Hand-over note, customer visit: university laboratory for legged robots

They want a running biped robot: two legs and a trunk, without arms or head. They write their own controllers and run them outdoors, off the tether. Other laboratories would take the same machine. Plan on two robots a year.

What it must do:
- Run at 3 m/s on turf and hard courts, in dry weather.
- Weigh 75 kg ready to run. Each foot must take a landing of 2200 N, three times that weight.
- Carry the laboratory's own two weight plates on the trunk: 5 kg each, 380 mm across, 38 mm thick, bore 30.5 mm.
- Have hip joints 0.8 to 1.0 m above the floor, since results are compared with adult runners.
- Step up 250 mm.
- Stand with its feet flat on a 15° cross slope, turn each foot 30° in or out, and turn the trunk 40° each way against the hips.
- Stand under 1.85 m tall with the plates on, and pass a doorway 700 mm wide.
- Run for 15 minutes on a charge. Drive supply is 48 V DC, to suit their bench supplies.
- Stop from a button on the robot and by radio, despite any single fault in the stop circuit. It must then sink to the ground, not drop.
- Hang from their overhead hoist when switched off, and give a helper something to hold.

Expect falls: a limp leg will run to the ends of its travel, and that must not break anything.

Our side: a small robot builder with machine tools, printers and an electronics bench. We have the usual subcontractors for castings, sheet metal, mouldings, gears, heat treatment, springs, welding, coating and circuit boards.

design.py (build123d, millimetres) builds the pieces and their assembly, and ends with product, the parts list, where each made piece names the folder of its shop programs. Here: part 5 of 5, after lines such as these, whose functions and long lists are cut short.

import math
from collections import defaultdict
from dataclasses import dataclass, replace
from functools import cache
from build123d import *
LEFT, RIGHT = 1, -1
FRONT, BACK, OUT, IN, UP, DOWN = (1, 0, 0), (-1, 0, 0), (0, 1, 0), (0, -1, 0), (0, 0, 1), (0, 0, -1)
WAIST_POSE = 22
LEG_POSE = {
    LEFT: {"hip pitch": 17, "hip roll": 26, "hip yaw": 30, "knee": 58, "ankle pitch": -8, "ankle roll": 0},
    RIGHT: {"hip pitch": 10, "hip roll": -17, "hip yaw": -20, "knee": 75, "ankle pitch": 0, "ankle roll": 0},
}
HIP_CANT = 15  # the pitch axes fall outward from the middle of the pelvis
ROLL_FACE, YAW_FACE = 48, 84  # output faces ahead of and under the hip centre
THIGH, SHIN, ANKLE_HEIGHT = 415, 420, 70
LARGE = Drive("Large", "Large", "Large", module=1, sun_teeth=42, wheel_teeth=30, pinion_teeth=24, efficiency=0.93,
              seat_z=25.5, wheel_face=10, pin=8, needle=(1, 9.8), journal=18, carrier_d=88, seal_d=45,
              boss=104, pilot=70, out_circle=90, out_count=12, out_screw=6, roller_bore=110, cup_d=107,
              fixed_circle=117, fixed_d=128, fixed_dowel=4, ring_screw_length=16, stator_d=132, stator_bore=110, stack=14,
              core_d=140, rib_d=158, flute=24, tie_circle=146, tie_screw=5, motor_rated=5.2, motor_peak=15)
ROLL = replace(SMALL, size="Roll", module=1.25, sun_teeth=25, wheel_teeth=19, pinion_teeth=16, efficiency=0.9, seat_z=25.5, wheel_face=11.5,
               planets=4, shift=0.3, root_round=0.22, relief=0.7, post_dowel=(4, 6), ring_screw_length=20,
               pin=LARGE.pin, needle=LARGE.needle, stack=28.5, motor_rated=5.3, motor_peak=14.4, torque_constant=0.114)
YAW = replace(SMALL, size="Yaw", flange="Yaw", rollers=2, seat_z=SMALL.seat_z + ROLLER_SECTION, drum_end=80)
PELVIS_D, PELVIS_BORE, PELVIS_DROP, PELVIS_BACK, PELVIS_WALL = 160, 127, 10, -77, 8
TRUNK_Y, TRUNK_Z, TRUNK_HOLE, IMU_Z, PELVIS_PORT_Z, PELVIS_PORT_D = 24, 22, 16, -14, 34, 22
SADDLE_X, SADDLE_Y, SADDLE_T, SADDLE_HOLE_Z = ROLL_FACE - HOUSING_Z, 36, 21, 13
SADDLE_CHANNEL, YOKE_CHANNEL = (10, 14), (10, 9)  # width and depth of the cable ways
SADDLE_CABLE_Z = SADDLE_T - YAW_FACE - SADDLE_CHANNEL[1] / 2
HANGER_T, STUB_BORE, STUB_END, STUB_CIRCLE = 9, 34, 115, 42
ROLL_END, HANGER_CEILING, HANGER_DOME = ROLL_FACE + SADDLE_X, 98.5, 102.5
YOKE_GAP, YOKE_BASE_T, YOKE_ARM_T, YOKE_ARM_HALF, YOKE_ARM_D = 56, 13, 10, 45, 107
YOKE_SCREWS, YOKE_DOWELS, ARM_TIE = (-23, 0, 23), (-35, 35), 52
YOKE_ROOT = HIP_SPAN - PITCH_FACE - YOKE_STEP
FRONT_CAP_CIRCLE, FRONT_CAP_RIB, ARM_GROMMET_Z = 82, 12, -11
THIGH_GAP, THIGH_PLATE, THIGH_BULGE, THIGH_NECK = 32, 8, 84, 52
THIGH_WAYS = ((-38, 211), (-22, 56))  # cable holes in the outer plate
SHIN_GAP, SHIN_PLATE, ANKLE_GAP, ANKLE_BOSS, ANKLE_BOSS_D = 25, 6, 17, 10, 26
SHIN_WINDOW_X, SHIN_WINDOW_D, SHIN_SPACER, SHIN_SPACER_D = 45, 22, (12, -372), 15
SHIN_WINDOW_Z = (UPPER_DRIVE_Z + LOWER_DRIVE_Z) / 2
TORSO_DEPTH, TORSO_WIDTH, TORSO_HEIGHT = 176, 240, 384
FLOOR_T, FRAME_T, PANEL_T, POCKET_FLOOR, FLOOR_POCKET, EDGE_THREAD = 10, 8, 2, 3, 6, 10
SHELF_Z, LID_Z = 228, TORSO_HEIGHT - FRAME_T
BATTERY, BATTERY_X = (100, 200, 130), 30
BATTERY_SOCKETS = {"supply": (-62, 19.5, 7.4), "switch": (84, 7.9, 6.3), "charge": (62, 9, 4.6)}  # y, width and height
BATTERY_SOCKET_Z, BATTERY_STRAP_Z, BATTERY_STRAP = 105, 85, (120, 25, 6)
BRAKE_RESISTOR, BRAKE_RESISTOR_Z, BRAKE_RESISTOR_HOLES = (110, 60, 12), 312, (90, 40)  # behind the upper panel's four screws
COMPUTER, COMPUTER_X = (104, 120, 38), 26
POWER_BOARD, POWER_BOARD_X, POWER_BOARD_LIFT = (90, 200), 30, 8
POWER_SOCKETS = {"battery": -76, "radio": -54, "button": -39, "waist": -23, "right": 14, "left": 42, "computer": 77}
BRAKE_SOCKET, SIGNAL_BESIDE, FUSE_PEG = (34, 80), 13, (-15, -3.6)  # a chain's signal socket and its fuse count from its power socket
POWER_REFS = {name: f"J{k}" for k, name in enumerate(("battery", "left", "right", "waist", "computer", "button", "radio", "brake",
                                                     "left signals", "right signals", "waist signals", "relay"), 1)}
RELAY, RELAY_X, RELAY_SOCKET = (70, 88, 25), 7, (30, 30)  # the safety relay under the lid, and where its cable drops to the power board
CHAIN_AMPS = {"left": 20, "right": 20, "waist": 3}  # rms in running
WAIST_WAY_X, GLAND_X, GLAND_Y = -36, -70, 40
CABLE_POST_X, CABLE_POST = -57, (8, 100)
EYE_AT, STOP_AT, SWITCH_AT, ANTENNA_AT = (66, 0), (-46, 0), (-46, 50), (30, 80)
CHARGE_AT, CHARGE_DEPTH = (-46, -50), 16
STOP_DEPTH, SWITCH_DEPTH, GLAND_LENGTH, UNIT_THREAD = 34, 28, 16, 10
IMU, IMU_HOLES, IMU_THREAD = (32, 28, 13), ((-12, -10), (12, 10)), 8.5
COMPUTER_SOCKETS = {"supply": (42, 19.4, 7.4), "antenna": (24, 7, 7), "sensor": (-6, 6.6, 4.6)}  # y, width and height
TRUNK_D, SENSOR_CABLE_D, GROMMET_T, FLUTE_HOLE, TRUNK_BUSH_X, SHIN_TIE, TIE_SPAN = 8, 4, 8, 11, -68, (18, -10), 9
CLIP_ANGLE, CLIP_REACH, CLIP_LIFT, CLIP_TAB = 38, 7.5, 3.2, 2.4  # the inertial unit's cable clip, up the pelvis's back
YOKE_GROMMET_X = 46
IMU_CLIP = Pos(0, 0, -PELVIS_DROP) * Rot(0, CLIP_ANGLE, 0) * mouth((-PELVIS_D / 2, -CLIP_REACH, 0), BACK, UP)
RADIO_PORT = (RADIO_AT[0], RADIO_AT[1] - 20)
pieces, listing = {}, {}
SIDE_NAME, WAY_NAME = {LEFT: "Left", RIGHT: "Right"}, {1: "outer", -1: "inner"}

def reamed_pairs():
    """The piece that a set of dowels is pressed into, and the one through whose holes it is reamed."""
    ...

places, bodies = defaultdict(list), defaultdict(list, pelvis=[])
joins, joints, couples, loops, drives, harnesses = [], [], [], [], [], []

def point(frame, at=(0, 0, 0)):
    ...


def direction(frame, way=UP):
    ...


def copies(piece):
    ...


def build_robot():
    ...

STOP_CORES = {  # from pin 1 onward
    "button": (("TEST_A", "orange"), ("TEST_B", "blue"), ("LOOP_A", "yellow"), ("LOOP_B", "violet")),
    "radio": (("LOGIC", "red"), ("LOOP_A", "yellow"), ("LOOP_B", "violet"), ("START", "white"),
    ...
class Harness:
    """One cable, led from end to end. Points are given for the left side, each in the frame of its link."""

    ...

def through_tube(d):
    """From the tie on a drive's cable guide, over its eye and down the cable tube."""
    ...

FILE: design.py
def wire_leg(leg, torso, number):
    side, amps, pelvis, hip, thigh, shin = leg.side, CHAIN_AMPS[leg.name], leg.pelvis, leg.hip, leg.thigh, leg.shin
    yoke, upper, lower = leg.yoke * Rot(-side * HIP_CANT, 0, 0), leg.calf[-1], leg.calf[1]
    channel, front = YOKE_BASE_T - YOKE_ROOT - YOKE_CHANNEL[1] / 2, YOKE_GAP + YOKE_ARM_T + 4.5

    def harness(name):
        return Harness(leg.my(name), side)

    cable = harness("trunk").power_board(torso, leg.name)
    cable.hold("post", torso, (CABLE_POST_X - 7.9, GLAND_Y, 100), DOWN, tie=f"Cable post-{number}")
    cable.hold("gland", torso, (GLAND_X, GLAND_Y, -4), DOWN, "braid", by=f"Trunk gland-{number}")
    cable.lead(pelvis, (-92, 32, 115), (-108, 27, 62), (-94, TRUNK_Y, 28)).hold("pelvis", pelvis, (TRUNK_BUSH_X + GROMMET_T / 2, TRUNK_Y, TRUNK_Z), FRONT, by=leg.pelvis_bush)
    cable.driver(leg.pitch, -1, fork="straight").bus(amps, leg.name)

    pair = leg.my("yoke"), leg.front_cap_frame
    cable = harness("yoke cable").driver(leg.pitch, 1, None, "guide").lead(leg.pitch.frame, *through_tube(LARGE)).lead(yoke, (0, channel - 3, -8), (0, channel, -28))
    cable.hold("base", yoke, (0, channel, -YOKE_GROMMET_X - GROMMET_T / 2), DOWN, "braid", by=leg.yoke_bush)
    cable.lead(yoke, (12, channel - 1, -68), (47, channel - 8, -63), (front, channel - 4, -51))
    cable.hold("yoke", yoke, (front - 0.5, -ARM_TIE, -YOKE_ARM_HALF), (0, 1, 0.4), "braid", tie=leg.arm)
    cable.lead(leg.front_cap_frame, (46, 0, 5)).inline(leg.my("hip roll cable.from"), *pair, 1).bus(amps)
    cable = harness("hip roll cable").inline(leg.my("yoke cable.to"), *pair, -1, fork="roll").lead(leg.front_cap_frame, (-20, -3, 6), (-6, -1, 3))
    cable.hold("arm", leg.arm_frame, (0, 0, ARM_GROMMET_Z + GROMMET_T / 2), UP, None, by=leg.arm_bush)
    cable.lead(leg.roll.frame, *through_tube(ROLL)[::-1]).driver(leg.roll, 1, fork="guide").bus(amps)

    back = ROLL_FACE - STUB_END - TRUNK_HOLE / 2
    pair = leg.my("hip"), leg.rear_cap_frame
    cable = harness("hip cable").driver(leg.roll, -1, fork="behind").lead(leg.roll.frame, (12, -8, HANGER_DOME - 2), (3, -4, STUB_END - 4))
    cable.lead(leg.rear_cap_frame, (-10, 0, 9), (-24, 3, 8)).inline(leg.my("hip yaw cable.from"), *pair, -1, fork="stub").bus(amps)
    cable = harness("hip yaw cable").inline(leg.my("hip cable.to"), *pair, 1, "braid").lead(leg.rear_cap_frame, (33, 3, 8))
    cable.hold("cap", hip, (back, 32, -32), (0, 1, -1), "braid", by=leg.cap_bush, after=leg.cap_bush)
    cable.hold("conduit start", hip, (back, 38, -38), (0, 1, -1), "conduit 10", body=leg.my("hip"))
    cable.lead(hip, (-63, 57, -53), (-34, 69, -61), (-8, 61, -67)).hold("conduit end", hip, (0, SADDLE_Y + 5, SADDLE_CABLE_Z), IN, "braid", body=leg.my("hip"))
    cable.hold("saddle", hip, (0, SADDLE_Y - GROMMET_T / 2, SADDLE_CABLE_Z), IN, None, by=leg.saddle_bush).lead(hip, (0, 14, SADDLE_CABLE_Z))
    cable.lead(leg.yaw.frame, *through_tube(YAW)[::-1]).driver(leg.yaw, 1, fork="guide").bus(amps)

    (x, z), (knee_x, knee_z) = THIGH_WAYS
    cable = harness("knee cable").driver(leg.yaw, -1).lead(leg.yaw.frame, (33, -6, YAW.drum_end + 5))
    cable.lead(thigh, (x + 3, -6, z + 18), (x, 2, z + 2), (x, 20, z)).hold("thigh", thigh, (x, THIGH_GAP + THIGH_PLATE / 2, z), OUT, by=leg.flute_bush)
    cable.lead(thigh, (x + 1, 60, z - 2), (-36, 78, 203)).driver(leg.knee, 1, fork="outward", buried=False).bus(amps)

    cable = harness("upper ankle cable").driver(leg.knee, -1, fork="outward", buried=False).lead(thigh, (-14, 77, 78), (-13, 62, 58))
    cable.hold("thigh", thigh, (knee_x, THIGH_GAP + THIGH_PLATE / 2, knee_z), IN, "braid", by=leg.thigh_bush).lead(thigh, (-17, 12, 48), (4, 6, 20))
    cable.hold("shin", shin, (SHIN_TIE[0], SHIN_GAP - TRUNK_D / 2, SHIN_TIE[1]), (1, 0, -1), "braid", tie=leg.shin_plate).lead(shin, (48, 12, -42), (66, 8, -80))
    cable.hold("calf", shin, (63, 8, -107), (-0.2, 0, -1), "braid", by="tape", on=upper.housing)
    cable.lead(shin, (57, 9, -135), (51, 16, -153), (44, 29, -151), (33, 35.3, -138)).driver(upper, -1, fork="straight", buried=False).bus(amps / 2)

    way_out = [(-33, 35.3, -138), (-43, 28, -149)]
    cable = harness("lower ankle cable").driver(upper, 1, "braid", "straight", buried=False)
    cable.lead(shin, *way_out, (-SHIN_WINDOW_X, 0, SHIN_WINDOW_Z), *[(x, -y, 2 * SHIN_WINDOW_Z - z) for x, y, z in way_out[::-1]])
    cable.driver(lower, 1, fork="straight", buried=False).bus(amps / 2)


def wire_robot(pelvis, torso, waist, legs):
    for number, leg in enumerate(legs, 1):
        wire_leg(leg, torso, number)
    pack = {name: (BATTERY_X - BATTERY[0] / 2, y, FLOOR_T + BATTERY_SOCKET_Z) for name, (y, *_) in BATTERY_SOCKETS.items()}
    computer = {name: (COMPUTER_X - COMPUTER[0] / 2, y, SHELF_Z - COMPUTER[2] / 2) for name, (y, *_) in COMPUTER_SOCKETS.items()}

    cable = Harness("waist cable").power_board(torso, "waist").lead(torso, (-48, -14, 180))
    cable.hold("post", torso, (CABLE_POST_X + 7.9, 0, 100), DOWN, tie="Cable post-3").lead(torso, (WAIST_WAY_X, 4, 30), (WAIST_WAY_X, 4, 0), (-32, 19, -14))
    cable.driver(waist, -1).bus(CHAIN_AMPS["waist"], "waist")

    cable = Harness("battery lead").power_board(torso, "battery")
    cable.hold("shelf", torso, (-65.8, POWER_SOCKETS["battery"], SHELF_Z + 2), DOWN, by="tape", on="Torso shelf-1").lead(torso, (-64, -63, 138))
    cable.unit("Battery-1", "XT90", torso, pack["supply"], BACK, keyed="both ends carry the same nets").cores("8 mm2", 44, ("GND", "black"), ("BATTERY", "red"))

    cable = Harness("main switch cable").unit("Battery-1", "JST XH 2", torso, pack["switch"], BACK).lead(torso, (-38, 86, 135))
    cable.hold("shelf", torso, (-40, 90, SHELF_Z + FRAME_T / 2), UP, by="tape", on="Torso shelf-1").lead(torso, (-40, 66, 295))
    cable.unit("Main switch-1", "screw", torso, (*SWITCH_AT, TORSO_HEIGHT - SWITCH_DEPTH), DOWN, pitch=6).cores("AWG24", 0.01, ("ENABLE", "white"), ("ENABLE_BACK", "grey"))

    cable = Harness("charge cable").unit("Battery-1", "XT30", torso, pack["charge"], BACK).lead(torso, (-44, 64, 130), (-62, 68, 200))
    cable.hold("shelf", torso, (-69, 68, SHELF_Z + FRAME_T / 2), UP, by="tape", on="Torso shelf-1").lead(torso, (-72, 40, 290), (-66, -30, 325))
    cable.unit("Charge socket-1", "solder", torso, (*CHARGE_AT, TORSO_HEIGHT - CHARGE_DEPTH), DOWN, pitch=5).cores("AWG18", 5, ("GND", "black"), ("CHARGE", "red"))

    x, y = POWER_BOARD_X + BRAKE_SOCKET[0], BRAKE_SOCKET[1]
    cable = Harness("brake cable").end(board="Power board-1", ref=POWER_REFS["brake"], out=direction(torso)).lead(torso, (x + 6, y, BRAKE_RESISTOR_Z - 15))
    cable.unit("Brake resistor-1", "screw", torso, ((TORSO_DEPTH - BRAKE_RESISTOR[2]) / 2, BRAKE_RESISTOR[0] / 2, BRAKE_RESISTOR_Z), OUT, UP, pitch=8)
    cable.cores("AWG16", 7, ("BRAKE", "blue"), ("BRAKE_SUPPLY", "red"))

    cable = Harness("computer cable").power_board(torso, "computer").lead(torso, (-52, 64, 222))
    cable.unit("Computer-1", "Micro-Fit 2x6", torso, computer["supply"], BACK).cores(
        "AWG24", 0.6, ("LOGIC", "red"), *[(f"CANH_{chain.upper()}", "yellow") for chain in CHAIN_AMPS], ("SENSE_MID", "white"), ("COIL_2", "violet"),
        ("GND", "black"), *[(f"CANL_{chain.upper()}", "green") for chain in CHAIN_AMPS], ("SENSE_DRIVES", "grey"), ("RUN_IN", "orange"))

    cable = Harness("stop button cable").power_board(torso, "button")
    cable.unit("Stop button-1", "screw", torso, (*STOP_AT, TORSO_HEIGHT - STOP_DEPTH), DOWN, pitch=5).cores("AWG22", 0.05, *STOP_CORES["button"])

    cable = Harness("radio stop cable").power_board(torso, "radio").lead(torso, (-44, -60, 215), (-40, -90, 195))
    cable.hold("wall", torso, (RADIO_PORT[0], POCKET_FLOOR + 3 - TORSO_WIDTH / 2, 175), DOWN, by="tape", on="Right torso side-1").lead(torso, (-44, -100, 130))
    cable.unit("Radio stop-1", "lead", torso, (RADIO_PORT[0], -TORSO_WIDTH / 2, RADIO_PORT[1]), OUT, FRONT, pitch=1.2).cores("AWG24", 0.05, *STOP_CORES["radio"])

    cable = Harness("relay cable").end(board="Power board-1", ref=POWER_REFS["relay"], out=direction(torso), keyed="both ends carry the same nets")
    cable.unit("Safety relay-1", "Micro-Fit 2x5", torso, (*RELAY_SOCKET, TORSO_HEIGHT - POCKET_FLOOR - RELAY[2]), DOWN).cores("AWG22", 0.5, *STOP_CORES["relay"])

    cable = Harness("inertial unit cable").unit("Computer-1", "JST GH 4", torso, computer["sensor"], BACK, fitted_in_place=True)
    cable.lead(torso, (-48, -6, 196), (-60, -3, 140)).hold("post", torso, (CABLE_POST_X - 5.6, 0, 85), DOWN, tie="Cable post-3")
    cable.hold("gland", torso, (GLAND_X, 0, -4), DOWN, "braid", by="Sensor gland-1").lead(pelvis, (-86, 0, 135), (-64, 0, 75))
    cable.hold("clip", pelvis * IMU_CLIP, (0, CLIP_REACH, CLIP_LIFT), BACK, "braid", by="Cable clip-1")
    cable.unit("Inertial unit-1", "JST GH 4", pelvis, (PELVIS_BACK - IMU[2] / 2, 0, IMU_Z + IMU[1] / 2), UP)
    cable.cores("AWG26", 0.1, ("+5V", "red"), ("GND", "black"), ("TX>RX", "white"), ("RX>TX", "blue"))

    cable = Harness("antenna cable").unit("Antenna-1", "lead", torso, (*ANTENNA_AT, TORSO_HEIGHT - 11), DOWN, cover=None)
    cable.lead(torso, (14, 82, 345), (-40, 80, 335), (-62, 76, 270), (-70, 60, 215), (-62, 32, 208))
    cable.unit("Computer-1", "SMA", torso, computer["antenna"], BACK)
    cable.entry["cables"] = [{"kind": "RG178 coax", "d": 1.8, "from": "from", "to": "to"}]


def stride(seconds, waist, left, right):
    move = {"waist": waist - WAIST_POSE}
    for side, angles in ((LEFT, left), (RIGHT, right)):
        move.update({f"{SIDE_NAME[side].lower()} {joint}": angle - posed for (joint, posed), angle in zip(LEG_POSE[side].items(), angles)})
    return {"move": move, "seconds": seconds}


if __name__ == "__main__":
    order, legs = build_robot()
    assembly = Compound(children=[
        *copies("Large fixed ring"),  # Large fixed ring
        *copies("Large sun"),  # Large sun
        *copies("Large planet wheel"),  # Large planet wheel
        *copies("Large planet pinion"),  # Large planet pinion
        *copies("Large carrier"),  # Large carrier
        *copies("Large rotor hub"),  # Large rotor hub
        *copies("Large end cap"),  # Large end cap
        *copies("Large carrier plate"),  # Large carrier plate
        *copies("Large stator"),  # Large stator
        *copies("Large rotor"),  # Large rotor
        *copies("Small fixed ring"),  # Small fixed ring
        *copies("Small sun"),  # Small sun
        *copies("Small planet wheel"),  # Small planet wheel
        *copies("Small planet pinion"),  # Small planet pinion
        *copies("Small carrier"),  # Small carrier
        *copies("Small rotor hub"),  # Small rotor hub
        *copies("Small end cap"),  # Small end cap
        *copies("Small carrier plate"),  # Small carrier plate
        *copies("Small stator"),  # Small stator
        *copies("Small rotor"),  # Small rotor
        *copies("Roll fixed ring"),  # Roll fixed ring
        *copies("Roll sun"),  # Roll sun
        *copies("Roll planet wheel"),  # Roll planet wheel
        *copies("Roll planet pinion"),  # Roll planet pinion
        *copies("Roll carrier"),  # Roll carrier
        *copies("Roll rotor hub"),  # Roll rotor hub
        *copies("Roll end cap"),  # Roll end cap
        *copies("Roll carrier plate"),  # Roll carrier plate
        *copies("Roll stator"),  # Roll stator
        *copies("Roll rotor"),  # Roll rotor
        *copies("Large housing"),  # Large housing
        *copies("Large output ring"),  # Large output ring
        *copies("Large cable tube"),  # Large cable tube
        *copies("Small housing"),  # Small housing
        *copies("Small output ring"),  # Small output ring
        *copies("Small cable tube"),  # Small cable tube
        *copies("Roll housing"),  # Roll housing
        *copies("Roll output ring"),  # Roll output ring
        *copies("Roll cable tube"),  # Roll cable tube
        *copies("Yaw housing"),  # Yaw housing
        *copies("Yaw output ring"),  # Yaw output ring
        *copies("Yaw cable tube"),  # Yaw cable tube
        *copies("Encoder nut"),  # Encoder nut
        *copies("Cable guide"),  # Cable guide
        *copies("Small needle cage"),  # Small needle cage
        *copies("Needle set"),  # Needle set
        *copies("Roll needle set"),  # Roll needle set
        *copies("Carrier O-ring"),  # Carrier O-ring
        *copies("Carrier snap ring"),  # Carrier snap ring
        *copies("Guide standoff"),  # Guide standoff
        *copies("Yaw roller bearing inner ring"),  # Yaw roller bearing inner ring
        *copies("Yaw roller bearing outer ring"),  # Yaw roller bearing outer ring
        *copies("Large retainer"),  # Large retainer
        *copies("Large grease shield"),  # Large grease shield
        *copies("Planet washer 8"),  # Planet washer 8
        *copies("Large driver board"),  # Large driver board
        *copies("Large roller bearing inner ring"),  # Large roller bearing inner ring
        *copies("Large roller bearing outer ring"),  # Large roller bearing outer ring
        *copies("Small retainer"),  # Small retainer
        *copies("Small grease shield"),  # Small grease shield
        *copies("Planet washer 6"),  # Planet washer 6
        *copies("Driver board"),  # Driver board
        *copies("Small roller bearing inner ring"),  # Small roller bearing inner ring
        *copies("Small roller bearing outer ring"),  # Small roller bearing outer ring
        *copies("Large output flange"),  # Large output flange
        *copies("Small output flange"),  # Small output flange
        *copies("Ankle output flange"),  # Ankle output flange
        *copies("Yaw output flange"),  # Yaw output flange
        *copies("Rotor spacer"),  # Rotor spacer
        *copies("Roll rotor spacer"),  # Roll rotor spacer
        *copies("Left hip retainer"),  # Left hip retainer
        *copies("Right hip retainer"),  # Right hip retainer
        *copies("Knee housing"),  # Knee housing
        *copies("Knee end cap"),  # Knee end cap
        *copies("Driver ring"),  # Driver ring
        *copies("Yaw driver ring"),  # Yaw driver ring
        *copies("Rotor bearing inner ring"),  # Rotor bearing inner ring
        *copies("Rotor bearing outer ring"),  # Rotor bearing outer ring
        *copies("Carrier bearing inner ring"),  # Carrier bearing inner ring
        *copies("Carrier bearing outer ring"),  # Carrier bearing outer ring
        *copies("Rotor encoder ring"),  # Rotor encoder ring
        *copies("Output encoder ring"),  # Output encoder ring
        *copies("Heat pad"),  # Heat pad
        *copies("Pelvis"),  # Pelvis
        *copies("Guard ring"),  # Guard ring
        *copies("Saddle"),  # Saddle
        *copies("Left front hanger"),  # Left front hanger
        *copies("Left hip front cap"),  # Left hip front cap
        *copies("Right front hanger"),  # Right front hanger
        *copies("Right hip front cap"),  # Right hip front cap
        *copies("Rear hanger"),  # Rear hanger
        *copies("Yoke base"),  # Yoke base
        *copies("Yoke front arm"),  # Yoke front arm
        *copies("Yoke rear arm"),  # Yoke rear arm
        *copies("Hip rear cap"),  # Hip rear cap
        *copies("Thigh head"),  # Thigh head
        *copies("Left outer thigh plate"),  # Left outer thigh plate
        *copies("Left outer thigh cover"),  # Left outer thigh cover
        *copies("Left outer shin plate"),  # Left outer shin plate
        *copies("Left inner thigh plate"),  # Left inner thigh plate
        *copies("Left inner thigh cover"),  # Left inner thigh cover
        *copies("Left inner shin plate"),  # Left inner shin plate
        *copies("Right outer thigh plate"),  # Right outer thigh plate
        *copies("Right outer thigh cover"),  # Right outer thigh cover
        *copies("Right outer shin plate"),  # Right outer shin plate
        *copies("Right inner thigh plate"),  # Right inner thigh plate
        *copies("Right inner thigh cover"),  # Right inner thigh cover
        *copies("Right inner shin plate"),  # Right inner shin plate
        *copies("Knee crank"),  # Knee crank
        *copies("Crank trunnion"),  # Crank trunnion
        *copies("Knee stop"),  # Knee stop
        *copies("Knee link"),  # Knee link
        *copies("Lug pin"),  # Lug pin
        *copies("Knee pin"),  # Knee pin
        *copies("Knee spacer"),  # Knee spacer
        *copies("Shin spacer"),  # Shin spacer
        *copies("Ankle buffer"),  # Ankle buffer
        *copies("Shin guard"),  # Shin guard
        *copies("Ankle cover"),  # Ankle cover
        *copies("Ankle crank"),  # Ankle crank
        *copies("Long ankle rod"),  # Long ankle rod
        *copies("Short ankle rod"),  # Short ankle rod
        *copies("Ankle cross"),  # Ankle cross
        *copies("Ankle pin"),  # Ankle pin
        *copies("Toe post"),  # Toe post
        *copies("Heel post"),  # Heel post
        *copies("Heel shaft"),  # Heel shaft
        *copies("Foot plate"),  # Foot plate
        *copies("Foot cushion"),  # Foot cushion
        *copies("Sole"),  # Sole
        *copies("Hip bearing inner ring"),  # Hip bearing inner ring
        *copies("Hip bearing outer ring"),  # Hip bearing outer ring
        *copies("Knee bearing inner ring"),  # Knee bearing inner ring
        *copies("Knee bearing outer ring"),  # Knee bearing outer ring
        *copies("Link bush"),  # Link bush
        *copies("Crank bush"),  # Crank bush
        *copies("Ankle bush"),  # Ankle bush
        *copies("Pull dowel"),  # Pull dowel
        *copies("Swivel stop pad"),  # Swivel stop pad
        *copies("Roll stop pad"),  # Roll stop pad
        *copies("Pitch stop pad"),  # Pitch stop pad
        *copies("Knee stop pad"),  # Knee stop pad
        *copies("Upper guard tie"),  # Upper guard tie
        *copies("Lower guard tie"),  # Lower guard tie
        *copies("Cable grommet"),  # Cable grommet
        *copies("Slim grommet"),  # Slim grommet
        *copies("Slot grommet"),  # Slot grommet
        *copies("Yoke grommet"),  # Yoke grommet
        *copies("Cable clip"),  # Cable clip
        *copies("Window grommet"),  # Window grommet
        *copies("Thrust washer"),  # Thrust washer
        *copies("Link clip"),  # Link clip
        *copies("Knee washer"),  # Knee washer
        *copies("Right hand rod eye"),  # Right hand rod eye
        *copies("Right hand rod ball"),  # Right hand rod ball
        *copies("Left hand rod eye"),  # Left hand rod eye
        *copies("Left hand rod ball"),  # Left hand rod ball
        *copies("Right hand lock nut"),  # Right hand lock nut
        *copies("Left hand lock nut"),  # Left hand lock nut
        *copies("Torso floor"),  # Torso floor
        *copies("Torso shelf"),  # Torso shelf
        *copies("Torso lid"),  # Torso lid
        *copies("Left torso side"),  # Left torso side
        *copies("Right torso side"),  # Right torso side
        *copies("Lower panel"),  # Lower panel
        *copies("Upper panel"),  # Upper panel
        *copies("Rear panel"),  # Rear panel
        *copies("Panel rail"),  # Panel rail
        *copies("Battery cradle"),  # Battery cradle
        *copies("Bumper"),  # Bumper
        *copies("Bar hub"),  # Bar hub
        *copies("Plate collar"),  # Plate collar
        *copies("Crossbar"),  # Crossbar
        *copies("Tether hoop"),  # Tether hoop
        *copies("Power board"),  # Power board
        *copies("Weight plate"),  # Weight plate
        *copies("Battery"),  # Battery
        *copies("Brake resistor"),  # Brake resistor
        *copies("Computer"),  # Computer
        *copies("Safety relay"),  # Safety relay
        *copies("Radio stop"),  # Radio stop
        *copies("Inertial unit"),  # Inertial unit
        *copies("Stop button"),  # Stop button
        *copies("Stop button nut"),  # Stop button nut
        *copies("Main switch"),  # Main switch
        *copies("Charge socket"),  # Charge socket
        *copies("Main switch nut"),  # Main switch nut
        *copies("Charge socket nut"),  # Charge socket nut
        *copies("Cable post"),  # Cable post
        *copies("Bar plug"),  # Bar plug
        *copies("Antenna"),  # Antenna
        *copies("Antenna nut"),  # Antenna nut
        *copies("Lifting eye"),  # Lifting eye
        *copies("Lid nut"),  # Lid nut
        *copies("Lid label"),  # Lid label
        *copies("Board spacer"),  # Board spacer
        *copies("Trunk gland"),  # Trunk gland
        *copies("Sensor gland"),  # Sensor gland
        *copies("Cap screw M3x20"),  # Cap screw M3x20
        *copies("Cap screw M3x10"),  # Cap screw M3x10
        *copies("Countersunk screw M3x8"),  # Countersunk screw M3x8
        *copies("Countersunk screw M3x12"),  # Countersunk screw M3x12
        *copies("Dowel 6x10"),  # Dowel 6x10
        *copies("Dowel 8x32"),  # Dowel 8x32
        *copies("Dowel 3x10"),  # Dowel 3x10
        *copies("Countersunk screw M4x12"),  # Countersunk screw M4x12
        *copies("Dowel 4x16"),  # Dowel 4x16
        *copies("Button screw M3x16"),  # Button screw M3x16
        *copies("Set screw M4x4"),  # Set screw M4x4
        *copies("Button screw M3x8"),  # Button screw M3x8
        *copies("Button screw M3x6"),  # Button screw M3x6
        *copies("Cap screw M5x12"),  # Cap screw M5x12
        *copies("Cap screw M5x70"),  # Cap screw M5x70
        *copies("Cap screw M6x16"),  # Cap screw M6x16
        *copies("Dowel 5x10"),  # Dowel 5x10
        *copies("Dowel 6x26"),  # Dowel 6x26
        *copies("Dowel 3x12"),  # Dowel 3x12
        *copies("Button screw M3x12"),  # Button screw M3x12
        *copies("Countersunk screw M4x60"),  # Countersunk screw M4x60
        *copies("Set screw M5x6"),  # Set screw M5x6
        *copies("Button screw M5x12"),  # Button screw M5x12
        *copies("Button screw M5x30"),  # Button screw M5x30
        *copies("Countersunk screw M5x14"),  # Countersunk screw M5x14
        *copies("Cap screw M6x12"),  # Cap screw M6x12
        *copies("Dowel 6x14"),  # Dowel 6x14
        *copies("Button screw M6x14"),  # Button screw M6x14
        *copies("Button screw M8x16"),  # Button screw M8x16
        *copies("Cap screw M4x12"),  # Cap screw M4x12
        *copies("Cap screw M4x90"),  # Cap screw M4x90
        *copies("Cap screw M5x16"),  # Cap screw M5x16
        *copies("Dowel 8x33.5"),  # Dowel 8x33.5
        *copies("Dowel 3x16"),  # Dowel 3x16
        *copies("Button screw M3x20"),  # Button screw M3x20
        *copies("Cap screw M6x20"),  # Cap screw M6x20
        *copies("Button screw M6x20"),  # Button screw M6x20
        *copies("Button screw M4x16"),  # Button screw M4x16
        *copies("Button screw M4x10"),  # Button screw M4x10
        *copies("Cap screw M5x14"),  # Cap screw M5x14
        *copies("Tapping screw 2.9x13"),  # Tapping screw 2.9x13
        *copies("Button screw M8x30"),  # Button screw M8x30
        *copies("Button screw M4x8"),  # Button screw M4x8
        *copies("Set screw M6x8"),  # Set screw M6x8
    ])
    running = [
        stride(0.7, 20, (-20, 22, 8, 62, -25, -8), (70, -8, -12, 75, 15, 6)),
        stride(0.7, -5, (25, 20, 5, 122, -15, 0), (30, -14, -6, 62, 22, 12)),
        stride(0.7, -25, (72, 16, -14, 78, 15, 6), (-18, -12, 14, 70, -30, -8)),
        stride(0.7, WAIST_POSE, LEG_POSE[LEFT].values(), LEG_POSE[RIGHT].values()),
    ]
    product = {
        "name": "KAIST running biped",
        "yearly": 2,
        "pieces": listing,
        "bodies": bodies,
        "joins": joins,
        "joints": joints,
        "loops": loops,
        "couples": couples,
        "drives": drives,
        "balances": True,
        "harnesses": harnesses,
        "order": order,
        "tolerances": {"together": reamed_pairs()},
        "show": running,
        "spec": {"grams": 75000, "volts": 48,  # a foot lands with three times the robot's weight
                 "loads": [{"on": leg.sole, "newtons": 2200, "way": direction(leg.foot), "at": point(leg.foot, (0, 0, -ANKLE_HEIGHT))} for leg in legs]},
    }
